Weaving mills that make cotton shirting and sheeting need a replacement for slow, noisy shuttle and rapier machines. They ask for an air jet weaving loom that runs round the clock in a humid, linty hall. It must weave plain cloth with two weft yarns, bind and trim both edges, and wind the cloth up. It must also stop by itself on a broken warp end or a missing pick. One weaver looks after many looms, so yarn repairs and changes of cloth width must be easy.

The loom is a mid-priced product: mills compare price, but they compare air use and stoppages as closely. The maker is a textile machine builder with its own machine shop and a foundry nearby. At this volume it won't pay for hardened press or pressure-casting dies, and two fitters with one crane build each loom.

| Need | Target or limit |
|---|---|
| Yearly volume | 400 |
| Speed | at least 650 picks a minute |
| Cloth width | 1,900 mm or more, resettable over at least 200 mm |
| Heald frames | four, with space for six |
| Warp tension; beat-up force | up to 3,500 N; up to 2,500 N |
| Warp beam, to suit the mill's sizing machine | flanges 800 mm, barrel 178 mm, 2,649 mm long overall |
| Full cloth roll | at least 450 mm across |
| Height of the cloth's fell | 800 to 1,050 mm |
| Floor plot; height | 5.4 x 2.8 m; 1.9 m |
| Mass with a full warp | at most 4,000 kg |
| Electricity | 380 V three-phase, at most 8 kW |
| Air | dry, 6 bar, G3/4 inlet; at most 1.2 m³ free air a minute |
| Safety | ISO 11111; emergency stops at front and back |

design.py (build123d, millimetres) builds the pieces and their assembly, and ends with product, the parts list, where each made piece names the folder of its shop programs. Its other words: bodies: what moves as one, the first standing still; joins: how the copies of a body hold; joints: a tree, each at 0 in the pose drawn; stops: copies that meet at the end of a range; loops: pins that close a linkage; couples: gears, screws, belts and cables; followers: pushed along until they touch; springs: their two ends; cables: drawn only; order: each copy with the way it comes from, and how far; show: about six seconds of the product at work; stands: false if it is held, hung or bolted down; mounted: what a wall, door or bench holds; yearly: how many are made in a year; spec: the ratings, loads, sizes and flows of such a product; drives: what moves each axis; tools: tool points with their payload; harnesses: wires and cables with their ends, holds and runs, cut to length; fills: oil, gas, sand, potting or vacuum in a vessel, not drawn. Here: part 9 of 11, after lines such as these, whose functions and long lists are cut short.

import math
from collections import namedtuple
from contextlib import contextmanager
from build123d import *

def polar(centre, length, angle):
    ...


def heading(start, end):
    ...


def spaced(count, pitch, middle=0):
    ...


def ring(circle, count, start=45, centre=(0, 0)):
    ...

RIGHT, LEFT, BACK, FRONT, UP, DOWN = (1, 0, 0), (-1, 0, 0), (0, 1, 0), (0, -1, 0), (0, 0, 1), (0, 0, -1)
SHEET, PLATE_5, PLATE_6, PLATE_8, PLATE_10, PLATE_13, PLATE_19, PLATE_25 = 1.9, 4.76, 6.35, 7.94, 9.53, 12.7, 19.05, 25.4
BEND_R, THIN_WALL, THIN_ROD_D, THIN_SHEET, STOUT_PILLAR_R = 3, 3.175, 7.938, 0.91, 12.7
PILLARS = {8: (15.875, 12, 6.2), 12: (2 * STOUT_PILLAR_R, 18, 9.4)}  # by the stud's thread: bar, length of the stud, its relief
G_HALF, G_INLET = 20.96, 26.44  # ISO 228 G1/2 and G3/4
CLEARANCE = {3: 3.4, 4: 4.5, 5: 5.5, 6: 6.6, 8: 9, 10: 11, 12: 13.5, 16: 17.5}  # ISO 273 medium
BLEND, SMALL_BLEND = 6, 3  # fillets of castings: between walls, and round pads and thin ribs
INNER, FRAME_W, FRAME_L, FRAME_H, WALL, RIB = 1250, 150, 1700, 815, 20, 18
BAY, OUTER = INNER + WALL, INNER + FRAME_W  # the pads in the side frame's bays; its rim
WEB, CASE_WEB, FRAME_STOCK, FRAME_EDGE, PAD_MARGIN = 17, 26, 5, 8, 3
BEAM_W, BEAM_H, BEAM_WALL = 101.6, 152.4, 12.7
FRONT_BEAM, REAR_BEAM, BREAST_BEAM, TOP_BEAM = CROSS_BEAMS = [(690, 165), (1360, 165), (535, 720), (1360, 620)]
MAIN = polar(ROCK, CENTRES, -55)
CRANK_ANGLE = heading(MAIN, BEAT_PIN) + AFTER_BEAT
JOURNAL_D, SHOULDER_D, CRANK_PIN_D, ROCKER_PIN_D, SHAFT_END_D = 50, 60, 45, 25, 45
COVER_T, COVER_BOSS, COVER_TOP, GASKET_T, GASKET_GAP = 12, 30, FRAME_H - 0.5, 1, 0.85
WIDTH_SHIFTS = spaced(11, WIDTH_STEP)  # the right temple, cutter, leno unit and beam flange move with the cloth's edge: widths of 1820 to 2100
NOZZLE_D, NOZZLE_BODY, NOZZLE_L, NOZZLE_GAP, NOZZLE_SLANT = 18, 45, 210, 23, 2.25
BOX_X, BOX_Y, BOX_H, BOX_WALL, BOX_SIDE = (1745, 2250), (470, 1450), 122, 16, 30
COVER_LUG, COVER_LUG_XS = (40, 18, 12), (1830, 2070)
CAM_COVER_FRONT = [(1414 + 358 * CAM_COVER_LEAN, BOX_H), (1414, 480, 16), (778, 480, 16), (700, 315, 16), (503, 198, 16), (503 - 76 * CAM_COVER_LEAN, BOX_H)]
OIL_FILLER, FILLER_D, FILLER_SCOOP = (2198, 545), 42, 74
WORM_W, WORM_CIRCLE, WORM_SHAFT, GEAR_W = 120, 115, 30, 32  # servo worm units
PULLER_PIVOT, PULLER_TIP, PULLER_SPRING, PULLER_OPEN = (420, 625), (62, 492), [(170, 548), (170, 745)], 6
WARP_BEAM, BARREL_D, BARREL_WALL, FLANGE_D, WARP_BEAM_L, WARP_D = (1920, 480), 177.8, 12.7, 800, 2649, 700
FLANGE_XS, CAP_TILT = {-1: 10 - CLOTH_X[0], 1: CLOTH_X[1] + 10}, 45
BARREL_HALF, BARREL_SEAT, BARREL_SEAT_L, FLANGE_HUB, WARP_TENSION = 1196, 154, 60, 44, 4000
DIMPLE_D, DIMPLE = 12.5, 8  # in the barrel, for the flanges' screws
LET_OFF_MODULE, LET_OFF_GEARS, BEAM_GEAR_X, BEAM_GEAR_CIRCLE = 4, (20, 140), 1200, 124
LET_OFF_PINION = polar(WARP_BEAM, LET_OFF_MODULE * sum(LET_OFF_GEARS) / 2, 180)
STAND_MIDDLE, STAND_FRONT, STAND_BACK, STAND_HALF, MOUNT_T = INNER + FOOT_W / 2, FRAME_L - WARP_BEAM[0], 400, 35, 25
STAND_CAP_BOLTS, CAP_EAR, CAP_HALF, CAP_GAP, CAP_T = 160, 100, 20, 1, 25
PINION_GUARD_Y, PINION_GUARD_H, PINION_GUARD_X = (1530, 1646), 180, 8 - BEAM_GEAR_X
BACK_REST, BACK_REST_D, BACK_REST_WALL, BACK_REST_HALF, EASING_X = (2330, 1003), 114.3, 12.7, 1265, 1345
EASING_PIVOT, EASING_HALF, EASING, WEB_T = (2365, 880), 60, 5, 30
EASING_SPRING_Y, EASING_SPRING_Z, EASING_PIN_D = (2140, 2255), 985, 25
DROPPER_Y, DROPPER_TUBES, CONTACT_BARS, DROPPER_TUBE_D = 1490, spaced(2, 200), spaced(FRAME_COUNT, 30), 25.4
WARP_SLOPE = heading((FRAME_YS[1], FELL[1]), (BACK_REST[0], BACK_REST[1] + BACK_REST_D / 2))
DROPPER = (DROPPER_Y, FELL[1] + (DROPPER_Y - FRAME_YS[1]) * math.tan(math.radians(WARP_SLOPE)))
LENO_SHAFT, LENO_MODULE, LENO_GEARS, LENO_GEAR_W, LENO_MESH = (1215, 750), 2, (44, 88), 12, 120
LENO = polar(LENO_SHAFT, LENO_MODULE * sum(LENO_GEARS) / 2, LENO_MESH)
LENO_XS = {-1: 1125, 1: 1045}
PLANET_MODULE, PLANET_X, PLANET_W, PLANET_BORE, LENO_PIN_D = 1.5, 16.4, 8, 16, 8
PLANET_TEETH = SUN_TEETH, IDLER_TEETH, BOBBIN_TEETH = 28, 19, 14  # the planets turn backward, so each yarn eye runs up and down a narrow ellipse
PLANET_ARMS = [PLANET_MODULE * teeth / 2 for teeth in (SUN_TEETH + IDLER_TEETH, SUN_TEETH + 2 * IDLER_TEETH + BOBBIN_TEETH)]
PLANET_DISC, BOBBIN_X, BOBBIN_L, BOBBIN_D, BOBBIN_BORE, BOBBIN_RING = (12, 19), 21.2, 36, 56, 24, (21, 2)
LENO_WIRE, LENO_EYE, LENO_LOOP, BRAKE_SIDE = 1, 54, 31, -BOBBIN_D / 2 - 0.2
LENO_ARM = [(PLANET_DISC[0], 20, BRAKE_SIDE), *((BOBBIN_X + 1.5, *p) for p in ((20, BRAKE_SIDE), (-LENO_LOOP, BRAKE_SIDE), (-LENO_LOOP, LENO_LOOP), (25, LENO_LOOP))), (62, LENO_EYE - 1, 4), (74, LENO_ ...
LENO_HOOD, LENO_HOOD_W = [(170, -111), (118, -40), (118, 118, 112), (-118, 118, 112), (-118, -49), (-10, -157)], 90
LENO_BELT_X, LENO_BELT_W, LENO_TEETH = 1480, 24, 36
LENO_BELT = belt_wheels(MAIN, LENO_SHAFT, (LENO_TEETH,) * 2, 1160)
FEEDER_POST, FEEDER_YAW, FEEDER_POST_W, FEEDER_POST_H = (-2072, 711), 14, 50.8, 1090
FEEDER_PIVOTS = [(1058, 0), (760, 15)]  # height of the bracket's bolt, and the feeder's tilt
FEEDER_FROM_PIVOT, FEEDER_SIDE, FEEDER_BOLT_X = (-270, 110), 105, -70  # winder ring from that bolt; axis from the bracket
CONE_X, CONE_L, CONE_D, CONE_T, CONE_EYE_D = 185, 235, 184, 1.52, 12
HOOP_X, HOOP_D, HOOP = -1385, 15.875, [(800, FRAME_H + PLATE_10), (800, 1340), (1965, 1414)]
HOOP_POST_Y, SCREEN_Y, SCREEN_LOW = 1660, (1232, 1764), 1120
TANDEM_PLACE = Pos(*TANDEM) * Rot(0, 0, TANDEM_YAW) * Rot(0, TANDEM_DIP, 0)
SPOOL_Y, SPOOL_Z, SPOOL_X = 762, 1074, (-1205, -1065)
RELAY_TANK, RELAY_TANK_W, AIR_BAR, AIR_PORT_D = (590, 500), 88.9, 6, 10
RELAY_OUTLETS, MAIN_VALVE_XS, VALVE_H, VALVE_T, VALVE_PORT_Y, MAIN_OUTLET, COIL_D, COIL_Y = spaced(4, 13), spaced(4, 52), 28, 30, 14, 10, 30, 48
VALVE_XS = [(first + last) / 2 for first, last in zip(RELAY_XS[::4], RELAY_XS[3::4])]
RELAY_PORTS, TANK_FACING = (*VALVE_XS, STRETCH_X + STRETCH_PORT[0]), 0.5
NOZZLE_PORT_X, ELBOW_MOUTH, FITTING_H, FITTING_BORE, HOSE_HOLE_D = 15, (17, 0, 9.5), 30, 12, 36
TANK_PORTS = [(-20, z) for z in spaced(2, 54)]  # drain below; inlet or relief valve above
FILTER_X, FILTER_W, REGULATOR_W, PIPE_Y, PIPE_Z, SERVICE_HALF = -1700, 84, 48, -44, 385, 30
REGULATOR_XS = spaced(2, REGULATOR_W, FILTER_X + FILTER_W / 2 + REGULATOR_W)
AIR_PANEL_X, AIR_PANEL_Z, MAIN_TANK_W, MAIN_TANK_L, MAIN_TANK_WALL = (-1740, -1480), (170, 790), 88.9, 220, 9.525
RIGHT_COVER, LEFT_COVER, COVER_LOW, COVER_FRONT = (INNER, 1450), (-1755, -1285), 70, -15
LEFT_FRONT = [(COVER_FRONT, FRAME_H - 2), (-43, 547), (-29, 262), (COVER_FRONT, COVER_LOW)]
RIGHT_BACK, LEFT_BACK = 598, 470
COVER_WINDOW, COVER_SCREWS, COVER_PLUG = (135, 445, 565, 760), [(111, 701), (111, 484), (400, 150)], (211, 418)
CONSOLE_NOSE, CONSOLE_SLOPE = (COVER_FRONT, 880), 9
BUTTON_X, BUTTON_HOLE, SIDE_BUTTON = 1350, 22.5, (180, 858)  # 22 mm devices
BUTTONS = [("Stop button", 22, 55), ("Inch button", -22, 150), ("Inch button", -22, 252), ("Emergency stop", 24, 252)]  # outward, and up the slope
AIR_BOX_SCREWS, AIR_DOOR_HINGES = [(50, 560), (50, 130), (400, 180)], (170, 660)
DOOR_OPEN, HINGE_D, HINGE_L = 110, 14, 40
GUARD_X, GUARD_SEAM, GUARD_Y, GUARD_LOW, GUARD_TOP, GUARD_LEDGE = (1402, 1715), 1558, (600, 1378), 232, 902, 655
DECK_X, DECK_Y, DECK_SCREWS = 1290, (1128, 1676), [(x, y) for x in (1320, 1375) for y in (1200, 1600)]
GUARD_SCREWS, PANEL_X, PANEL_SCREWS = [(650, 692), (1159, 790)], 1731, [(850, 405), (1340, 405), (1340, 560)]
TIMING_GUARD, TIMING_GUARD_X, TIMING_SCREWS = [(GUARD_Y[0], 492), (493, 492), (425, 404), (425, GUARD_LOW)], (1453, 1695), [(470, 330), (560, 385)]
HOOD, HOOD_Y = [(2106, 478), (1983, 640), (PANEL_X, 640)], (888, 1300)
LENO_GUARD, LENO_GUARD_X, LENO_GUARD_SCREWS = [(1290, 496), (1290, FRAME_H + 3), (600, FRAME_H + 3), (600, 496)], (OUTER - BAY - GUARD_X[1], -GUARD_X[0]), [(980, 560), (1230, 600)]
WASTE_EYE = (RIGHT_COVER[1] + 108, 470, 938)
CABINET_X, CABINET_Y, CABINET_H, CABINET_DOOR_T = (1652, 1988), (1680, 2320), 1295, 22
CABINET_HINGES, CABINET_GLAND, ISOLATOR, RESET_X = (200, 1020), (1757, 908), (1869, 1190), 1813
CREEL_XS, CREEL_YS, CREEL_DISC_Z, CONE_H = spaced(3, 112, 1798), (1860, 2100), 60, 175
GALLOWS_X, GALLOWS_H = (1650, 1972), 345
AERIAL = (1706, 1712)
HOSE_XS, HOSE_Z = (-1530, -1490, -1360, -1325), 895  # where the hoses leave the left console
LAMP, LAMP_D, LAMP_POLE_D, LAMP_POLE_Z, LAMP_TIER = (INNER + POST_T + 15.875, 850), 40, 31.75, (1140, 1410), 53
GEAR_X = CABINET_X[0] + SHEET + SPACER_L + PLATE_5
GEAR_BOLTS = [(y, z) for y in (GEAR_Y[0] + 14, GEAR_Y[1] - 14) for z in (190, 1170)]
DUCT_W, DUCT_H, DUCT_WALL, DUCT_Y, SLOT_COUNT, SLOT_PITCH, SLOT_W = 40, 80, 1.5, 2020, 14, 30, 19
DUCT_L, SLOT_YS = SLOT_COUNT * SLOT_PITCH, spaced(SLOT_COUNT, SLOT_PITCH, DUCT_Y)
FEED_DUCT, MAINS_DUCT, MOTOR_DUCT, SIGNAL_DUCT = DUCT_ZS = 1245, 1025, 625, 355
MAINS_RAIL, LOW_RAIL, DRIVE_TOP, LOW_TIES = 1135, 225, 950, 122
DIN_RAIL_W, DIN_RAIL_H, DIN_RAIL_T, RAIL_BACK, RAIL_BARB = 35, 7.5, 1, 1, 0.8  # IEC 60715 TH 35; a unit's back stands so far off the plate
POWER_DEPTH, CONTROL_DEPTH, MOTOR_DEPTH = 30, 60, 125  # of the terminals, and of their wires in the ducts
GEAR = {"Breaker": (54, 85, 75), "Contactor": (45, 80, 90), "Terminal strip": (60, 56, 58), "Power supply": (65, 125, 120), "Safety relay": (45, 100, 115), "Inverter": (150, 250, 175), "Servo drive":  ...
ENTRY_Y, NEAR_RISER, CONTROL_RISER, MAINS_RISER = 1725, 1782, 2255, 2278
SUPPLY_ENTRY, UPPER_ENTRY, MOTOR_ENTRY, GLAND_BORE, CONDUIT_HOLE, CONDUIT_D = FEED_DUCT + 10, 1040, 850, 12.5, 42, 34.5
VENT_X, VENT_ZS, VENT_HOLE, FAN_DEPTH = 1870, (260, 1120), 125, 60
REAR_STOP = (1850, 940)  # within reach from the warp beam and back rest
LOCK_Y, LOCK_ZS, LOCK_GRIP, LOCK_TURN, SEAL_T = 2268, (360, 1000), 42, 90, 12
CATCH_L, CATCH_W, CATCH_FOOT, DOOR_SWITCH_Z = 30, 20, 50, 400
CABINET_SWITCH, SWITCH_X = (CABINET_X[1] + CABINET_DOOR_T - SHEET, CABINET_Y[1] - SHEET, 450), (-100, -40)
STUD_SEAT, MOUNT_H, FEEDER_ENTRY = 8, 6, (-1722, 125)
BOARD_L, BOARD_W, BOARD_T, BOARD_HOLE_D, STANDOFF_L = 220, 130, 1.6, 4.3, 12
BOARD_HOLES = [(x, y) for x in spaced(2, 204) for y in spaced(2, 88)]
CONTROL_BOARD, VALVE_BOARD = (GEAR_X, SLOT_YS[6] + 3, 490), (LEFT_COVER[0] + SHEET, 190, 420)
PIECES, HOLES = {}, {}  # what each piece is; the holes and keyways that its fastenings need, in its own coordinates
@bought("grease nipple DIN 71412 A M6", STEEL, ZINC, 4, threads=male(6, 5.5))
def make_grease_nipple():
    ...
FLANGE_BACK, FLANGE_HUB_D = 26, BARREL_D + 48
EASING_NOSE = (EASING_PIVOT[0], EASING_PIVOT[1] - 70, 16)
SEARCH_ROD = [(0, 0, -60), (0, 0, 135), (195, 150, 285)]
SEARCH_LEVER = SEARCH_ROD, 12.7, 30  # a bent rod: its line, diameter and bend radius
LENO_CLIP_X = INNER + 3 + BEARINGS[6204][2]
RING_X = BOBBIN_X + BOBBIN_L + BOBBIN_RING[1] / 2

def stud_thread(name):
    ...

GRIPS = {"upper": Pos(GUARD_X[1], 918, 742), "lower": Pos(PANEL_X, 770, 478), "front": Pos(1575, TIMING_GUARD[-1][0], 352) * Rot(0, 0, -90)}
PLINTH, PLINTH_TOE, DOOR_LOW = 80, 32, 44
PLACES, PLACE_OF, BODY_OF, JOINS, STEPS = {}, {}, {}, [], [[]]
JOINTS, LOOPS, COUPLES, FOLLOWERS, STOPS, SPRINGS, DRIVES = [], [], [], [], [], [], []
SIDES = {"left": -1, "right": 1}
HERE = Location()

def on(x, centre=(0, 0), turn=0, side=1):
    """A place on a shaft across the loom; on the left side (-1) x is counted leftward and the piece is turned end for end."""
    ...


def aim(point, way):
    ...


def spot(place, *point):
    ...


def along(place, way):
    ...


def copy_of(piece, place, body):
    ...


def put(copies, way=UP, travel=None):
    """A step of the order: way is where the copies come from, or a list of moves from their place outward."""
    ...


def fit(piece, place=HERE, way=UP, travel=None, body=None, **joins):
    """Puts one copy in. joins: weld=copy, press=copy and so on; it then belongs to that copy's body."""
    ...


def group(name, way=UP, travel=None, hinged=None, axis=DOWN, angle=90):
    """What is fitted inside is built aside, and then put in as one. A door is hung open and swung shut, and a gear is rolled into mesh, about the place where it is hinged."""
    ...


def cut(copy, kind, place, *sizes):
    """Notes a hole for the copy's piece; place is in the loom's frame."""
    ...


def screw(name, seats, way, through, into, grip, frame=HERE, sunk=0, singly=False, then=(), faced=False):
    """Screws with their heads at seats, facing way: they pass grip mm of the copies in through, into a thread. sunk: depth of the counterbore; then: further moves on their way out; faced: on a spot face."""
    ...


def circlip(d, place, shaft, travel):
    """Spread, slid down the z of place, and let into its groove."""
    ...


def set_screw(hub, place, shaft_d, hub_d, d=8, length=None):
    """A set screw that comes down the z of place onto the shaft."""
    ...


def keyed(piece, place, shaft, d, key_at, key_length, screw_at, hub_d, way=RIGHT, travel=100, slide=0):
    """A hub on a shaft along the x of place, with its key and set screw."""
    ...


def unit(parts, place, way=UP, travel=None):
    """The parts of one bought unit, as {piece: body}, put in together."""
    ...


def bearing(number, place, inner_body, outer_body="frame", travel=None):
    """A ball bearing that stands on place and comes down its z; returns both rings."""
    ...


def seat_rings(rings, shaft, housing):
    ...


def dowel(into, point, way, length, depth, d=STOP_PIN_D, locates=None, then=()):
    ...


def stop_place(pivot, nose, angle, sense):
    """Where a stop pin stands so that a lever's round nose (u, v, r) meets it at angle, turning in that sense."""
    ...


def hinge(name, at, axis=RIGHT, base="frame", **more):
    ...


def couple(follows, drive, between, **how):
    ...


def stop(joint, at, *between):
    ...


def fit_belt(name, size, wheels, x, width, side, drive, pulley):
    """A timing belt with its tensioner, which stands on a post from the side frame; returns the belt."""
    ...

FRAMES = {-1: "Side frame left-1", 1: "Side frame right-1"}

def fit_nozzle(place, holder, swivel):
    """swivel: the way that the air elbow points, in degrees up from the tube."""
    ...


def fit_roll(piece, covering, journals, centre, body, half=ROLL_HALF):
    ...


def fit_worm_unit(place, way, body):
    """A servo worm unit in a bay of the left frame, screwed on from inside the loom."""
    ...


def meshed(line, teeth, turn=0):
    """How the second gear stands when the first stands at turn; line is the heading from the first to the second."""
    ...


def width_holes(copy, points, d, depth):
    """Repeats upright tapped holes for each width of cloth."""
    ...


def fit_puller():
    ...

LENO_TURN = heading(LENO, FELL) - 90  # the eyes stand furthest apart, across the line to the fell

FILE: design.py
def fit_bobbin(planet, body, inward):
    place = PLACE_OF[planet]
    PIECES["Bobbin ring"] = {"bought": "ORING {}x{}".format(*BOBBIN_RING)}
    cut(planet, "hole", place * aim(LENO_ARM[0][0], LEFT), LENO_WIRE - 0.2, 0, PLANET_DISC[1] - PLANET_DISC[0])
    arm = fit("Leno tension arm", place, inward, 80, press=planet)
    bobbin = fit("Leno bobbin", place * Pos(BOBBIN_X, 0, 0), inward, 80, body)
    fit("Bobbin ring", place * aim((RING_X, 0, 0), RIGHT), inward, 30, BODY_OF[planet])
    hinge(body, spot(place, BOBBIN_X, 0, 0), base=BODY_OF[planet], holds_by=[arm, bobbin])


LENO_SHAFT_TURN = 90 + (meshed(LENO_MESH + 180, LENO_GEARS[::-1], LENO_TURN) - 90) % (360 / LENO_GEARS[0])


def fit_leno_shaft():
    with group("leno shaft", RIGHT, 300):
        shaft = fit("Leno shaft", on(0, LENO_SHAFT, LENO_SHAFT_TURN), body="leno shaft")
        with group("leno steady", RIGHT, 1300):
            steady = fit("Leno steady", on(0, LENO_SHAFT))
            fit("Steady bush", on(0, LENO_SHAFT), RIGHT, press=steady)
        for side, x in LENO_XS.items():
            place = on(4 - x, LENO_SHAFT, LENO_SHAFT_TURN, -side)
            keyed("Leno drive gear", place, shaft, 20, 15, 25, LENO_GEAR_W + 9, 42, LEFT, 450, 2 * WIDTH_SHIFTS[-1] * (side > 0))
    screw("Cap screw M10x35", [(0, TOP_BEAM[0] + y, TOP_BEAM[1] + BEAM_H / 2 + 20) for y in (0, 24)], UP, steady, "Top beam-1", 20)
    hinge("leno shaft", (0, *LENO_SHAFT))


def fit_leno():
    shaft, crank = "Leno shaft-1", "Crankshaft left-1"
    for k, (name, side) in enumerate(SIDES.items()):
        seat_rings(bearing(6204, aim((side * (INNER + 3), *LENO_SHAFT), (side, 0, 0)), "leno shaft", travel=300), shaft, FRAMES[side])
        circlip(20, aim((side * LENO_CLIP_X, *LENO_SHAFT), (side, 0, 0)), shaft, 300)
        body, x, inward = f"leno {name}", LENO_XS[side], (-side, 0, 0)
        place = on(-x, LENO, LENO_TURN, -side)
        with group(body, [(0, *polar((0, 0), 12, LENO_MESH)), (0, 0, 300)]):
            bracket = fit("Leno bracket", on(side * (x + PLATE_19 / 2), LENO))
            fit("Leno hood", on(side * (x + PLATE_19 - LENO_HOOD_W / 2), LENO), inward, weld=bracket)
            stud = fit("Leno stud", place, inward, press=bracket)
            carrier = fit("Leno carrier", place * Pos(4, 0, 0), inward, 100, body)
            sun = fit("Leno sun", place * Pos(PLANET_X, 0, 0), inward, 100, press=stud)
            hinge(body, spot(place))
            couple(body, "leno shaft", [carrier, f"Leno drive gear-{k + 1}"], ratio=-LENO_GEARS[0] / LENO_GEARS[1])
            for arm in (1, 2):
                driver, drive, turn = sun, body, 0
                for step, (piece, pin, sense) in enumerate((("idler", "Leno pin", 1), ("planet", "Planet pin", -1))):
                    axis, wheel, teeth = place * Rot(180 * arm, 0, 0) * Pos(0, PLANET_ARMS[step], 0), f"{body} {piece} {arm}", PLANET_TEETH[step : step + 2]
                    turn = meshed(0, teeth, turn) % (360 / teeth[1])
                    gear = fit(f"Leno {piece}", axis * on(PLANET_X, turn=turn), inward, 100, wheel)
                    fit(pin, axis, inward, 100, press=carrier)
                    hinge(wheel, spot(axis, PLANET_X, 0, 0), base=body)
                    couple(wheel, drive, [gear, driver], ratio=sense * teeth[0] / teeth[1], planet=True)
                    driver, drive = gear, wheel
                fit_bobbin(gear, f"{body} bobbin {arm}", inward)
        seats = [(side * (x + PLATE_19 / 2), TOP_BEAM[0] + y, TOP_BEAM[1] + BEAM_H / 2) for y in (0, 24)]
        screw("Cap screw M10x35", seats, UP, bracket, "Top beam-1", 20, Pos(0, 0, 20))
    width_holes("Top beam-1", seats, 10, 18)
    place = on(OUTER + COVER_BOSS, MAIN, 0, -1)
    case, hub = unit({"Encoder case": "frame", "Encoder hub": "main shaft"}, place, LEFT, 120)
    screw("Cap screw M4x10", [(3, *p) for p in ring(122, 2, 0)], RIGHT, case, "Case cover left-1", 3, place)
    set_screw(hub, place * on(38, turn=180), SHAFT_END_D, 62)
    first = keyed("Leno drive pulley", on(LENO_BELT_X, MAIN, CRANK_ANGLE, -1), crank, SHAFT_END_D, 21, 36, LENO_BELT_W + 9, 72)
    second = keyed("Leno pulley", on(LENO_BELT_X, LENO_SHAFT, LENO_SHAFT_TURN - 90, -1), shaft, 20, 21, 25, LENO_BELT_W + 9, 42)
    couple("leno shaft", "main shaft", [second, first], belt=fit_belt("leno", "Narrow", LENO_BELT, LENO_BELT_X, LENO_BELT_W, -1, "main shaft", first))


DROPPER_PLACE = on(0, DROPPER, WARP_SLOPE)


def fit_dropper():
    place, middle = DROPPER_PLACE, INNER - PLATE_19 / 2
    with group("warp stop motion", UP, 350):
        left = fit("Dropper cheek", place * Pos(-middle, 0, 0))
        bars = [fit("Dropper tube", place * Pos(0, y, -DROPPER_TUBE_D / 2), RIGHT, press=left) for y in DROPPER_TUBES]
        for y in CONTACT_BARS:
            bars.append(fit("Contact bar", place * Pos(0, y, 0), RIGHT, press=left))
            fit("Drop wires", place * Pos(0, y, 0), RIGHT, 2400, linked=bars[-1])
        right = fit("Dropper cheek", place * Pos(middle, 0, 0), RIGHT, press=bars)
        at = place * Pos(INNER - PLATE_19, -108, 62)
        screw("Cap screw M4x35", [(-24, y, -18) for y in spaced(2, 28)], LEFT, fit("Dropper box", at, UP), right, 24, at, 20)
        at = place * Pos(middle, -80, 62)
        cut(right, "hole", at, SEARCH_LEVER[1] + 0.1, 0, -SEARCH_ROD[0][2])
        lever = fit("Search lever", at, along(at, UP), 80, glue=right)
        tip = at * aim(SEARCH_ROD[2], Vector(SEARCH_ROD[2]) - Vector(SEARCH_ROD[1]))
        fit("Ball knob", tip, along(tip, UP), press=lever)
    for side, cheek in ((-1, left), (1, right)):
        screw("Cap screw M10x35", [(side * (INNER - PLATE_19), y, -222) for y in spaced(2, 60)], (-side, 0, 0), cheek, FRAMES[side], PLATE_19, place, then=[(-side * 70, 0, 0)])


def fit_let_off():
    case, shaft = fit_worm_unit(on(-BAY - WORM_W, LET_OFF_PINION), LEFT, "let-off servo")
    cut(FRAMES[-1], "hole", aim((-INNER, *LET_OFF_PINION), RIGHT), 46, 0, WALL)
    pinion = keyed("Let off pinion", on(BEAM_GEAR_X - 1, LET_OFF_PINION, 0, -1), shaft, WORM_SHAFT, 24, 40, GEAR_W + 9, 56, LEFT)
    screw("Flange bolt M8x75", [(PINION_GUARD_X, PINION_GUARD_Y[0] + 40, z) for z in spaced(2, PINION_GUARD_H - 36, LET_OFF_PINION[1])], RIGHT, fit("Pinion guard", HERE, RIGHT), FRAMES[-1], INNER + PINION_GUARD_X)
    stands, outers = {}, {}
    for name, side in SIDES.items():
        stands[side] = fit(f"Beam stand {name}", Pos(side * STAND_MIDDLE, WARP_BEAM[0], 0), BACK)
        screw("Hex bolt M16x45", [(side * (STAND_MIDDLE + x), FRAME_L + MOUNT_T, z) for x, z in ((62, 120), (62, 320), (62, 520), (0, 520))], BACK, stands[side], FRAMES[side], MOUNT_T, then=[(0, FRAME_STOCK, 0), (side * 150, 0, 0)], faced=True)
    turn = meshed(0, LET_OFF_GEARS)
    pitch = LET_OFF_MODULE * LET_OFF_GEARS[1] / 2
    with group("warp beam", [(0, 25, 12), (0, 900, 0)], hinged=on(0, WARP_BEAM) * Pos(0, -pitch, pitch), axis=RIGHT, angle=2):
        barrel = fit("Beam barrel", on(0, WARP_BEAM, turn), body="warp beam")
        for side in (-1, 1):
            out, place = (side, 0, 0), on(FLANGE_XS[side], WARP_BEAM, turn, side)
            hub = fit("Beam hub", on(BARREL_HALF, WARP_BEAM, turn, side), out, 80, press=barrel)
            for angle in (0, 120, 240) * (side < 0):  # cross pins carry the gear's torque
                pin = PLACE_OF[hub] * on(-BARREL_SEAT_L / 2, turn=angle)
                dowel(hub, spot(pin, 0, 0, BARREL_SEAT / 2 - 0.3), along(pin, UP), 28, 17, locates=barrel)
            flange = fit("Beam flange", place, out, 400, "warp beam")
            for at in (place * on(FLANGE_HUB - 10, turn=angle) for angle in (60, 180, 300)):  # their tips stand in the barrel, against the yarn's thrust
                for shift in WIDTH_SHIFTS if side > 0 else [0]:
                    cut(barrel, "hole", at * Pos(shift, 0, BARREL_D / 2), DIMPLE_D, 0.5, DIMPLE)
                set_screw(flange, at, BARREL_D - 2 * DIMPLE, FLANGE_HUB_D + 2 * BLEND, 12, 30)
            if side < 0:
                place = on(BEAM_GEAR_X, WARP_BEAM, turn, side)
                gear = fit("Beam gear", place, out, 150, "warp beam")
                screw("Hex bolt M12x35", [(12, *p) for p in ring(BEAM_GEAR_CIRCLE, 6, 0)], RIGHT, gear, hub, 12, place, faced=True)
            inner, outers[side] = bearing(6212, aim((side * (STAND_MIDDLE - 11), *WARP_BEAM), out), "warp beam")
            JOINS.append([inner, hub, "press"])
    for side, stand in stands.items():
        place = on(side * STAND_MIDDLE, WARP_BEAM, CAP_TILT - 90)
        screw("Hex bolt M16x45", [(0, y, CAP_T) for y in spaced(2, STAND_CAP_BOLTS)], UP, fit("Beam cap", place, along(place, UP), clamp=outers[side]), stand, CAP_T, place, faced=True)
    hinge("warp beam", (0, *WARP_BEAM))
    couple("let-off servo", "warp beam", [pinion, gear], ratio=-LET_OFF_GEARS[1] / LET_OFF_GEARS[0])
    DRIVES.append({"joint": "warp beam", "by": [case, shaft], "rated": 1400, "peak": 2200, "speed": 12})


def fit_back_rest():
    brackets, levers = {}, {}
    for side in (-1, 1):
        x = side * EASING_X
        brackets[side] = fit("Back rest bracket", Pos(x, 0, 0), BACK)
        screw("Hex bolt M16x45", [(x + dx, FRAME_L + MOUNT_T, z) for dx in spaced(2, 72) for z in (620, 765)], BACK, brackets[side], FRAMES[side], MOUNT_T, faced=True)
        fit("Load cell", Pos(x, EASING_SPRING_Y[0], EASING_SPRING_Z), BACK, press=brackets[side])
        ends = [[x, y, EASING_SPRING_Z] for y in EASING_SPRING_Y]
        SPRINGS.append({"copy": fit("Easing spring", aim(ends[0], BACK), BACK), "from": ["frame", ends[0]], "to": ["easing", ends[1]]})
    with group("back rest", BACK, 200):
        _, ends = fit_roll("Back rest tube", None, ("Back rest journal",) * 2, BACK_REST, "back rest", BACK_REST_HALF)
        for side in (-1, 1):
            rings = bearing(6208, aim((side * (EASING_X + 30), *BACK_REST), (side, 0, 0)), "back rest", "easing")
            levers[side] = fit("Easing lever", on(side * EASING_X, BACK_REST), (side, 0, 0), 160, "easing")
            seat_rings(rings, ends[side], levers[side])
    for side in (-1, 1):
        fit("Easing pin", on(side * EASING_X, EASING_PIVOT), (side, 0, 0), 100, press=brackets[side])
        for angle, sense in ((0, -1), (EASING, 1)):
            pin = dowel(brackets[side], (side * EASING_X + WEB_T / 2, *stop_place(EASING_PIVOT, EASING_NOSE, angle, sense)), RIGHT, 65, (65 + WEB_T) / 2)
            stop("easing", angle, levers[side], pin)
    hinge("easing", (0, *EASING_PIVOT), range=[0, EASING], holds_by="load")
    hinge("back rest", (0, *BACK_REST), base="easing")


def fit_valve(piece, place, seat):
    screw("Cap screw M4x35", [(0, VALVE_T, z) for z in spaced(2, 44)], BACK, fit(piece, place, along(place, BACK)), seat, VALVE_T, place)


def fit_port(piece, into, place, depth, d=G_HALF):
    """A fitting that is screwed into a port."""
    cut(into, "thread", place, d, 0.5, depth)
    return fit(piece, place, along(place, UP), 14, BODY_OF[into])


def fit_relay_tank():
    with group("relay tank", FRONT, 700):
        tank = fit("Relay tank", on(0, RELAY_TANK))
        ends = {side: fit("Relay tank end", on(INNER, RELAY_TANK, 0, side), (side, 0, 0), weld=tank) for side in (-1, 1)}
        face = on(0, RELAY_TANK) * Pos(0, RELAY_TANK_W / 2, 0)
        seat = fit("Valve pad", face, BACK, weld=tank)
        for x in RELAY_PORTS:
            fit_valve("Relay valve" if x in VALVE_XS else "Air valve", face * Pos(x, PLATE_13, 0), seat)
    for side, end in ends.items():
        screw("Hex bolt M12x35", [(-PLATE_13, 0, z) for z in spaced(2, 134)], LEFT, end, FRAMES[side], PLATE_13, PLACE_OF[end])
        for piece, (y, z) in zip(("Air cock", "Tank fitting" if side < 0 else "Relief valve"), TANK_PORTS):
            place = Location(Plane((side * INNER, RELAY_TANK[0] + y, RELAY_TANK[1] + z), (0, 0, side), (side, 0, 0)))
            cut(FRAMES[side], "hole", place, 36, 2 * WALL, 0)
            cut(end, "thread", place, G_HALF, 0.5, PLATE_13)
            fit(piece, place, (side, 0, 0), 170)


def fit_air_controls(box):
    """Inlet, filter and two regulators: the first feeds the main tank above it, the second the relay tank."""
    panel, face = fit("Air panel", Pos(AIR_PANEL_X[0], LEFT_BACK - SHEET, AIR_PANEL_Z[0]), FRONT, weld=box), LEFT_BACK - SHEET - PLATE_8
    height, pipe = 700, face + PIPE_Y
    place = Pos(sum(AIR_PANEL_X) / 2, face - 55, height)
    with group("main tank", FRONT):
        tank = fit("Main tank", place)
        ends = [fit("Main tank end", place * on(MAIN_TANK_L / 2, side=side), (side, 0, 0), weld=tank) for side in (-1, 1)]
        for x in MAIN_VALVE_XS:
            fit_valve("Air valve", place * Pos(x, TANK_FACING - MAIN_TANK_W / 2, 0) * Rot(0, 0, 180), tank)
        for piece, x, up in (("Tank fitting", REGULATOR_XS[0], -1), ("Air cock", FILTER_X + 10, -1), ("Relief valve", FILTER_X + 10, 1)):
            fit_port(piece, tank, aim((x, pipe, height + up * MAIN_TANK_W / 2), (0, 0, up)), MAIN_TANK_WALL)
    for end in ends:
        screw("Cap screw M5x20", [(PLATE_13 / 2, 40, z) for z in spaced(2, 124)], FRONT, end, panel, 15, PLACE_OF[end])
    inlet, *regulators = [fit(piece, Pos(x, face, PIPE_Z), FRONT, 120) for piece, x in (("Air filter", FILTER_X), *(("Air regulator", x) for x in REGULATOR_XS))]
    screw("Cap screw M4x10", [(x, -4, SERVICE_HALF + 10) for x in spaced(2, 40)], FRONT, inlet, panel, 4, PLACE_OF[inlet])
    mouth = PLACE_OF[inlet] * aim((-FILTER_W / 2, PIPE_Y, -8), LEFT)
    cut(inlet, "thread", mouth, G_INLET, 0.5, 17)
    cut(box, "hole", mouth, 50, 20, 0)
    for regulator in regulators:
        screw("Cap screw M4x10", [(0, -4, -SERVICE_HALF - 10)], FRONT, regulator, panel, 4, PLACE_OF[regulator])
        fit_port("Tank fitting", regulator, PLACE_OF[regulator] * Pos(0, PIPE_Y, SERVICE_HALF), 14.5)
    fit_port("Air cock", regulator, PLACE_OF[regulator] * aim((REGULATOR_W / 2, PIPE_Y, -8), RIGHT), 14.5)  # for the blow gun
    for wall in (panel, box):
        cut(wall, "hole", aim((REGULATOR_XS[1], LEFT_BACK, RELAY_TANK[1] + TANK_PORTS[1][1] - 6), BACK), HOSE_HOLE_D, 0, 12)
        for x in REGULATOR_XS:
            cut(wall, "hole", aim((x, LEFT_BACK, PIPE_Z), BACK), HOSE_HOLE_D, 0, 12)


def fit_yarn_hoop():
    with group("yarn hoop"):
        places = [Pos(HOOP_X, y, FRAME_H) for y in (HOOP[0][0], HOOP_POST_Y)]
        hoop = fit("Yarn hoop", Pos(HOOP_X, *HOOP[0]))
        post = fit("Hoop post", Pos(HOOP_X + HOOP_D, HOOP_POST_Y, HOOP[0][1]), RIGHT, weld=hoop)
        feet = [fit("Hoop foot", place, DOWN, weld=rod) for place, rod in zip(places, (hoop, post))]
        fit("Fly screen", Pos(HOOP_X, 0, 0), LEFT, weld=hoop)
        pin = fit("Spool arm", HERE, RIGHT, weld=hoop)
        arm = fit("Tandem arm", HERE, FRONT, weld=hoop)
        fit("Selvedge spool", Pos(SPOOL_X[0], SPOOL_Y, SPOOL_Z), RIGHT, 160, press=pin)
        holder = fit("Tandem holder", TANDEM_PLACE, along(TANDEM_PLACE, LEFT), press=arm)
        for s in (-1, 1):
            fit_nozzle(TANDEM_PLACE * Pos(0, 0, s * NOZZLE_GAP / 2), holder, 250 - 20 * s)
    for foot, place in zip(feet, places):
        screw("Hex bolt M8x20", [(x, 0, PLATE_10) for x in (40, 66)], UP, foot, FRAMES[-1], PLATE_10, place)


def fit_feeders():
    stand = Pos(*FEEDER_POST, 0) * Rot(0, 0, FEEDER_YAW)
    front = along(stand, FRONT)
    with group("feeder stand", LEFT, 300):
        post = fit("Feeder post", stand, weld=fit("Feeder foot", stand))
        for k, (height, tilt) in enumerate(FEEDER_PIVOTS):
            body, pivot = f"feeder {k + 1}", stand * Pos(0, -FEEDER_POST_W / 2 - PLATE_10, height) * Rot(0, -tilt, 0)
            place = pivot * Pos(FEEDER_FROM_PIVOT[0], -FEEDER_SIDE, FEEDER_FROM_PIVOT[1])
            with group(body, front):
                bracket = fit("Feeder bracket", place)
                holder = fit("Cone ring", place * Pos(CONE_X, 0, 0), front, weld=bracket)
                fit("Balloon cone", place * Pos(CONE_X, 0, 0), along(place, RIGHT), glue=holder)
                case, winder, _ = unit({"Feeder body": "frame", "Feeder winder": body, "Feeder hood": "frame"}, place, front)
                screw("Hex bolt M8x20", [(x, FEEDER_SIDE + PLATE_10, 0) for x in spaced(2, 50, FEEDER_BOLT_X)], BACK, bracket, case, PLATE_10, place)
            screw("Hex bolt M16x35", [(0, 0, 0)], FRONT, bracket, post, PLATE_10, pivot)
            hinge(body, spot(place), along(place, RIGHT))
            DRIVES.append({"joint": body, "by": [case, winder], "rated": 0.19, "peak": 0.6, "speed": 29400})


def fit_pillars(piece, feet, way, into):
    pillars, d = [], stud_thread(piece)
    for foot in feet:
        cut(into, "thread", aim(foot, way), d, 0.5, PILLARS[d][1] + 2.5)
        pillars.append(fit(piece, aim(foot, way), way, 20))
    return pillars


def screw_sheet(sheet, seats, way, pillars):
    for seat, pillar in zip(seats, pillars):
        screw("Button screw M6x12", [seat], way, sheet, pillar, SHEET)


def fit_device(piece, place, *panels, grip=SHEET):
    """A device that its nut holds in a 22 mm hole."""
    for panel in panels:
        cut(panel, "hole", place, BUTTON_HOLE, 0, 4)
    device = fit(piece, place, along(place, UP))
    fit("Device nut", place * Pos(0, 0, -grip), along(place, DOWN))
    return device


CONSOLE_BUTTONS = {}


def fit_console(name, side, span, sides, back):
    place = Pos(side * BUTTON_X, back - SHEET, FRAME_H)
    foot = fit("Console foot", place)
    screw("Cap screw M8x35", [(x, -PLATE_25 / 2, PLATE_25) for x in spaced(2, 66)], UP, foot, FRAMES[side], PLATE_25, place)
    with group(f"{name} console", UP, 150):
        console = fit(f"{name.capitalize()} console")
        cheeks = [fit(piece, Pos(x, 0, 0), way, weld=console) for piece, x, way in zip(sides, (span[0], span[1] - SHEET), (LEFT, RIGHT))]
        slope = on(side * BUTTON_X, CONSOLE_NOSE, CONSOLE_SLOPE)
        plate = fit("Button plate", slope, glue=console)
        buttons = [fit_device(piece, slope * Pos(x, y, THIN_SHEET), plate, console, grip=SHEET + THIN_SHEET) for piece, x, y in BUTTONS + [("Start button", 22, 150)] * (side < 0)]
        if side < 0:
            for x in HOSE_XS:
                cut(console, "hole", aim((x, back, HOSE_Z), BACK), 12, 0, 4)
                fit("Hose grommet", aim((x, back, HOSE_Z), BACK), BACK)
        else:
            buttons.append(fit_device("Start button", aim((span[1], *SIDE_BUTTON), RIGHT), cheeks[1]))
            fit("Waste guide", Pos(span[1], *WASTE_EYE[1:]), RIGHT, weld=cheeks[1])
    screw("Button screw M6x12", [(x, SHEET, 14) for x in spaced(2, 30)], BACK, console, foot, SHEET, place)
    CONSOLE_BUTTONS[side] = dict(zip(("stop", "forward", "reverse", "halt", "start"), buttons))


def fit_hinges(places, body, wall, **more):
    """The pin halves on a wall; the door is lowered onto them with its socket halves."""
    for place in places:
        fit("Hinge pin half", place, along(place, LEFT), weld=wall)
    hinge(body, spot(places[0]), DOWN, range=[0, DOOR_OPEN], holds_by="hand", **more)
    for angle in (0, DOOR_OPEN):
        stop(body, angle, *(f"Hinge {half} half-{len(PLACES['Hinge pin half'])}" for half in ("socket", "pin")))


AIR_HINGE_PLACES = [Pos(LEFT_COVER[0] - HINGE_D / 2, 0, z) for z in AIR_DOOR_HINGES]


def fit_left_covers():
    pillars = fit_pillars("Rear guard pillar", [(-BAY, *p) for p in LENO_GUARD_SCREWS], LEFT, FRAMES[-1])
    with group("leno guard", LEFT, 160):
        side = fit("Leno guard side", HERE, LEFT, weld=fit("Leno guard"))
    screw_sheet(side, [(LENO_GUARD_X[0], *p) for p in LENO_GUARD_SCREWS], LEFT, pillars)
    pillars = fit_pillars("Air box pillar", [(-BAY, *p) for p in AIR_BOX_SCREWS], LEFT, FRAMES[-1])
    with group("air box", LEFT, 400):
        box = fit("Air box")
        fit_hinges(AIR_HINGE_PLACES, "air door", box)
        fit_air_controls(box)
        fit_board("Valve board", VALVE_BOARD, box, SHEET)
        fit_device("Cabinet gland", aim((FEEDER_ENTRY[0], LEFT_BACK, FEEDER_ENTRY[1]), BACK), box)
    screw_sheet(box, [(LEFT_COVER[0], *p) for p in AIR_BOX_SCREWS], LEFT, pillars)
    place = Pos(-OUTER, 0, DOOR_SWITCH_Z)
    screw("Cap screw M4x35", [(-24, RIB / 2, z) for z in (-20, -60)], LEFT, fit("Door switch", place, BACK), FRAMES[-1], 24, place)


def fit_air_door():
    with group("air door", [(0, 0, 35), (0, -200, 0)], hinged=AIR_HINGE_PLACES[0]):
        door = fit("Air door", body="air door")
        (y0, z0), (y1, z1) = LEFT_FRONT[1:3]
        root = on(-OUTER - 12 - SHEET / 2, (y0 + (y1 - y0) * (DOOR_SWITCH_Z - z0) / (z1 - z0), DOOR_SWITCH_Z), heading(*LEFT_FRONT[1:3]) + 90)
        fit("Catch plate", root * Pos(0, SHEET, 0) * Plane.YZ.location, BACK, weld=door)
        outer, inner = (fit("Air door side", Pos(x, 0, 0), BACK, weld=door) for x in (LEFT_COVER[0], LEFT_COVER[1] - SHEET))
        fit("Air door handle", Pos(LEFT_COVER[1], -18, 610), RIGHT, weld=inner)
        for place in AIR_HINGE_PLACES:
            fit("Hinge socket half", place, LEFT, weld=outer)


def fit_right_cover():
    pillars = fit_pillars("Cover pillar", [(BAY, *p) for p in COVER_SCREWS], RIGHT, FRAMES[1])
    with group("right cover", RIGHT, 220):
        side = fit("Right cover side", Pos(RIGHT_COVER[1] - SHEET, 0, 0), RIGHT, weld=fit("Right cover front"))
        plate = fit("Puller plate", Pos(RIGHT_COVER[1] - SHEET, 0, 0), LEFT, weld=side)
        fit("Puller post", on(RIGHT_COVER[1] - SHEET, PULLER_PIVOT), RIGHT, weld=plate)
        fit("Waste chute", Pos(RIGHT_COVER[1], 0, 0), RIGHT, weld=side)
        fit("Cover plug", on(RIGHT_COVER[1], COVER_PLUG), RIGHT, press=side)
    screw_sheet(side, [(RIGHT_COVER[1], *p) for p in COVER_SCREWS], RIGHT, pillars)
    fit_puller()


def fit_drive_guards(lower):
    pillars = fit_pillars("Deck pillar", [(*p, FRAME_H) for p in DECK_SCREWS], UP, FRAMES[1])
    with group("belt guard", UP, 700):
        guard = fit("Belt guard")
        fit("Belt guard side", Pos(GUARD_SEAM - 1 - SHEET, 0, 0), RIGHT, weld=guard)
    screw_sheet(guard, [(*p, GUARD_TOP) for p in DECK_SCREWS], UP, pillars)
    pillars = fit_pillars("Front guard pillar", [(OUTER + COVER_T, *GUARD_SCREWS[0])], RIGHT, "Case cover right-1") + fit_pillars("Rear guard pillar", [(OUTER, *GUARD_SCREWS[1])], RIGHT, FRAMES[1])
    with group("pulley guard", UP, 700):
        guard = fit("Pulley guard")
        side = fit("Pulley guard side", HERE, RIGHT, weld=guard)
        fit("Recessed handle", GRIPS["upper"], RIGHT, snap=side)
    screw_sheet(side, [(GUARD_X[1], *p) for p in GUARD_SCREWS], RIGHT, pillars)
    with group("guard panel", [(0, 0, 20), (6, 0, 0), (0, 0, 430)]):
        panel = fit("Guard panel")
        for y, way in ((GUARD_Y[0], FRONT), (GUARD_Y[1] - SHEET, BACK)):
            fit("Guard panel edge", Pos(0, y, 0), way, weld=panel)
        hood = fit("Lever hood", HERE, RIGHT, weld=panel)
        for y, way in ((HOOD_Y[0], FRONT), (HOOD_Y[1] - SHEET, BACK)):
            fit("Lever hood side", Pos(0, y, 0), way, weld=[hood, panel])
        fit("Recessed handle", GRIPS["lower"], RIGHT, snap=panel)
    screw_sheet(panel, [(PANEL_X, *p) for p in PANEL_SCREWS], RIGHT, lower)
    pillars = fit_pillars("Timing guard pillar", [(BAY, *p) for p in TIMING_SCREWS], RIGHT, FRAMES[1])
    for point in TIMING_SCREWS:
        cut("Right cover side-1", "hole", aim((RIGHT_COVER[1], *point), RIGHT), 30, 0, 4)
    with group("timing guard", [(0, -140, 0), (280, 0, 0)]):
        guard = fit("Timing guard")
        side = fit("Timing guard side", Pos(TIMING_GUARD_X[1] - SHEET, 0, 0), RIGHT, weld=guard)
        fit("Recessed handle", GRIPS["front"], FRONT, snap=guard)
    screw_sheet(side, [(TIMING_GUARD_X[1], *p) for p in TIMING_SCREWS], RIGHT, pillars)


def fit_cam_cover():
    _, width, height = COVER_LUG
    with group("cam cover", UP, 450):
        cover = fit("Cam cover")
        lugs = [fit("Cam cover lug", Pos(x, y, z) * Rot(0, 0, turn), way, glue=cover) for (y, z), turn, way in ((CAM_COVER_FRONT[-1], 0, FRONT), (CAM_COVER_FRONT[0], 180, BACK)) for x in COVER_LUG_XS]
    fit("Oil filler cap", Pos(*OIL_FILLER, BOX_H))
    for lug in lugs:
        screw("Cap screw M5x20", [(0, -width / 2, height)], UP, lug, "Cam base-1", height, PLACE_OF[lug])


CABINET_HINGE_PLACES = [Pos(CABINET_X[1] + 0.5, CABINET_Y[0] - HINGE_D / 2, z) * Rot(0, 0, 90) for z in CABINET_HINGES]
LOCK_PLACES = [Pos(CABINET_X[1] + CABINET_DOOR_T, LOCK_Y, z) * Plane.YZ.location for z in LOCK_ZS]


def fit_board(piece, middle, wall, thickness):
    """A board on four standoffs, with its parts toward +x."""
    place, standoffs = Pos(*middle) * Plane.YZ.location, []
    for hole in BOARD_HOLES:
        cut(wall, "hole", place * Pos(*hole), CLEARANCE[6], 0, thickness)
        standoffs.append(fit("Board standoff", place * Pos(*hole), RIGHT, 10, press=wall))
    fit(piece, place * Pos(0, 0, STANDOFF_L), RIGHT)
    for hole, standoff in zip(BOARD_HOLES, standoffs):
        screw("Cap screw M4x10", [(*hole, STANDOFF_L + BOARD_T)], UP, [], standoff, BOARD_T, place)


def fit_conduit_gland(wall, point, way):
    cut(wall, "hole", aim(point, way), CONDUIT_HOLE, 0, 30)
    fit("Conduit gland", aim(point, way), way, 32, press=wall)


def fit_cabinet_walls(shell):
    """Earth studs, lock keepers, door switch, isolator and cable entries."""
    front, back = CABINET_Y[0] + SHEET, CABINET_Y[1] - SHEET
    for x, z in ((1790, 1090), (1935, 520), (1935, 760)):  # for the supply, the loom's frame and the door
        fit("Earth stud", aim((x, front, z), BACK), BACK, weld=shell)
    for place in LOCK_PLACES:
        fit("Catch plate", place * Pos(back - LOCK_Y, 0, -LOCK_GRIP) * Rot(0, 0, 180), FRONT, weld=shell)
    place = Pos(*CABINET_SWITCH)
    screw("Cap screw M4x10", [(x, SHEET, 0) for x in spaced(2, 30, sum(SWITCH_X) / 2)], BACK, shell, fit("Cabinet switch", place, FRONT), SHEET, place)
    place = aim((ISOLATOR[0], CABINET_Y[0], ISOLATOR[1]), FRONT)
    cut(shell, "hole", place, BUTTON_HOLE, 0, 4)
    fit("Isolator body", place, BACK)
    fit("Isolator", place, FRONT)
    for point, way in (((CABINET_GLAND[0], CABINET_Y[0], CABINET_GLAND[1]), FRONT), ((CABINET_X[0], ENTRY_Y, UPPER_ENTRY), LEFT), ((CABINET_X[0], ENTRY_Y, MOTOR_ENTRY), LEFT), ((GEAR_X + POWER_DEPTH, CABINET_Y[1], SUPPLY_ENTRY), BACK)):
        fit_device("Cabinet gland", aim(point, way), shell)
    for z in (MOTOR_DUCT, SIGNAL_DUCT):
        fit_conduit_gland(shell, (CABINET_X[0] + SHEET, ENTRY_Y, z), RIGHT)


def fit_cabinet_gear(spacers):
    """Mains at the top, the drives in the middle, 24 V below."""
    with group("mounting plate", [(40, 0, 0), (0, -20, 0), (400, 0, 0)]):
        plate = fit("Mounting plate", Pos(GEAR_X - PLATE_5, 0, 0))
        fit_board("Control board", CONTROL_BOARD, plate, PLATE_5)
        for piece, heights, floor in (("Din rail", (MAINS_RAIL, LOW_RAIL), DIN_RAIL_T), ("Wiring duct", DUCT_ZS, DUCT_WALL)):
            for place in (Pos(GEAR_X, DUCT_Y, z) for z in heights):
                screw("Cap screw M4x10", [(floor, y, 0) for y in spaced(2, DUCT_L - 120)], RIGHT, fit(piece, place, RIGHT), plate, floor, place)
        for rail, z, units in (("Din rail-1", MAINS_RAIL, {"Breaker": (1, 7, 9), "Contactor": (3, 5), "Terminal strip": (11.5,)}), ("Din rail-2", LOW_RAIL, {"Power supply": (10, 6), "Safety relay": (12,)})):
            for piece, slots in units.items():
                for slot in slots:
                    fit(piece, Pos(GEAR_X, SLOT_YS[0] + slot * SLOT_PITCH, z), RIGHT, snap=rail)
        for piece, slot in (("Inverter", 3), ("Servo drive", 8), ("Servo drive", 12)):
            height = GEAR[piece][1]
            place = Pos(GEAR_X, SLOT_YS[slot], DRIVE_TOP - height / 2)
            screw("Cap screw M4x10", [(4, 0, z) for z in spaced(2, height + 15)], RIGHT, fit(piece, place, RIGHT), plate, 4, place)
    for corner, spacer in zip(GEAR_BOLTS, spacers):
        screw("Hex bolt M8x20", [(GEAR_X, *corner)], RIGHT, plate, spacer, PLATE_5)


def fit_cabinet_door():
    with group("cabinet door", [(0, 0, 35), (200, 0, 0)]):
        door = fit("Cabinet door", body="cabinet door")
        for z, way in ((DOOR_LOW, DOWN), (CABINET_H - SHEET, UP)):
            fit("Cabinet door edge", Pos(0, 0, z), way, weld=door)
        for place in CABINET_HINGE_PLACES:
            fit("Hinge socket half", place, along(place, LEFT), weld=door)
        fit("Earth stud", aim((CABINET_X[1] + CABINET_DOOR_T - SHEET, CABINET_Y[0] + 50, 480), LEFT), LEFT, weld=door)
        for k, place in enumerate(LOCK_PLACES):
            body = f"cabinet lock {k + 1}"
            cut(door, "hole", place, BUTTON_HOLE, 0, 4)
            housing, cam = unit({"Lock housing": "cabinet door", "Lock cam": body}, place, LEFT)
            JOINS.append([housing, door, "weld"])
            hinge(body, spot(place), RIGHT, "cabinet door", range=[0, LOCK_TURN], holds_by=[cam, housing])
            for angle in (0, LOCK_TURN):
                stop(body, angle, cam, housing)

def fit_cabinet():
    with group("cabinet", RIGHT, 800):
        shell = fit("Cabinet shell")
        roof = fit("Cabinet roof", Pos(0, 0, CABINET_H - SHEET), weld=shell)
        fit("Cabinet floor", HERE, RIGHT, 400, weld=shell)
        fit_hinges(CABINET_HINGE_PLACES, "cabinet door", shell, lifts_off=True, after={f"cabinet lock {k + 1}": LOCK_TURN for k in range(len(LOCK_ZS))})
        spacers = [fit("Plate spacer", on(CABINET_X[0] + SHEET, corner), RIGHT, weld=shell) for corner in GEAR_BOLTS]
        base = fit("Creel base", Pos(0, 0, CABINET_H), weld=roof)
        for y in CREEL_YS:
            gallows = fit("Creel gallows", Pos(GALLOWS_X[1], y + 65, CABINET_H + PLATE_6), weld=base)
            for x in CREEL_XS:
                fit("Creel guide", Pos(x, y + 65, CABINET_H + PLATE_6 + GALLOWS_H - THIN_ROD_D / 2), FRONT, weld=gallows)
        fit_cabinet_walls(shell)
        fit_cabinet_gear(spacers)
        fit_device("Emergency stop", aim((REAR_STOP[0], CABINET_Y[1], REAR_STOP[1]), BACK), shell)
        fit_device("Inch button", aim((RESET_X, CABINET_Y[0], ISOLATOR[1]), FRONT), shell)  # here it resets the safety relay
        for piece, z in zip(("Filter fan", "Outlet filter"), VENT_ZS):
            fit(piece, Pos(VENT_X, CABINET_Y[1], z), BACK, 80, snap=shell)
        fit("Door seal", HERE, RIGHT, glue=shell)
        for x in CREEL_XS:
            for y in CREEL_YS:
                place = Pos(x, y, CABINET_H + PLATE_6)
                cut(base, "hole", place, 10, 0, PLATE_6)
                fit("Catch cord cone", place * Pos(0, 0, CREEL_DISC_Z), UP, 170, rests=fit("Creel peg", place, press=base))
        fit("Aerial", Pos(*AERIAL, CABINET_H), magnet=roof)


def fit_lamp_pole():
    pole = fit("Lamp pole", Pos(*LAMP, LAMP_POLE_Z[0]), RIGHT)
    screw("Cap screw M10x50", [(LAMP[0] + LAMP_POLE_D / 2, LAMP[1], LAMP_POLE_Z[0] + z) for z in (20, 90)], RIGHT, pole, "Top post right-1", LAMP_POLE_D)


def fit_signal_tower():
    tiers = [("Lamp base", 0), ("Lamp body", 22)] + [(f"{colour} lamp", 64 + k * LAMP_TIER) for k, colour in enumerate(("Green", "Amber", "Blue", "Red"))]
    tower = [copy_of(piece, Pos(*LAMP, LAMP_POLE_Z[1] + z), "frame") for piece, z in tiers]
    put(tower)
    JOINS.append([tower[0], "Lamp pole-1", "press"])


HARNESSES = []
Stop = namedtuple("Stop", "name at way is_end")  # where a free length starts
Stage = namedtuple("Stage", "step count")  # a step of the order, and the copies fitted so far
PLUG_LENGTHS = {"ferrule": 5, "ring": 11, "pluggable": 10, "M12": 40, "M17": 52}
PHASES, PE = ("L1", "L2", "L3"), "green-yellow"
COLOURS = ["white", "brown", "green", "yellow", "grey", "pink", "blue", "red"]  # DIN 47100
SENSOR_CABLE, COIL_CABLE = "2x0.25 screened cable", "2x0.34 cable"


def rounded(points, radius):
    """A line whose corners are rounded as far as its legs allow: points along it, and its length."""
    legs = [b - a for a, b in zip(points, points[1:])]
    turns = [0, *(math.radians(a.get_angle(b)) for a, b in zip(legs, legs[1:])), 0]
    rooms = [leg.length / max(math.tan(a / 2) + math.tan(b / 2), 1e-6) for leg, a, b in zip(legs, turns, turns[1:])]
    through, length = [points[0]], sum(leg.length for leg in legs)
    for k, turn in enumerate(turns[1:-1]):
        r, before, after = min(radius, *rooms[k : k + 2]), legs[k].normalized(), legs[k + 1].normalized()
        reach, corner = r * math.tan(turn / 2), points[k + 1]
        length -= 2 * reach - r * turn
        arc = [corner - before * reach, corner + (after - before).normalized() * r * (1 / math.cos(turn / 2) - 1), corner + after * reach] if turn > 0.01 else []
        for point in arc:
            if min((point - through[-1]).length, (point - points[-1]).length) > 6:
                through.append(point)
    return through[1:], length


def step_of(copy, steps):
    """The list of steps in which a copy is put, and its place there."""
    for index, step in enumerate(steps):
        if copy in step.get("put", ()):
            yield steps, index
        yield from step_of(copy, step.get("steps", ()))


def figures(vector, digits=2):
    return [round(v, digits) + 0 for v in vector]
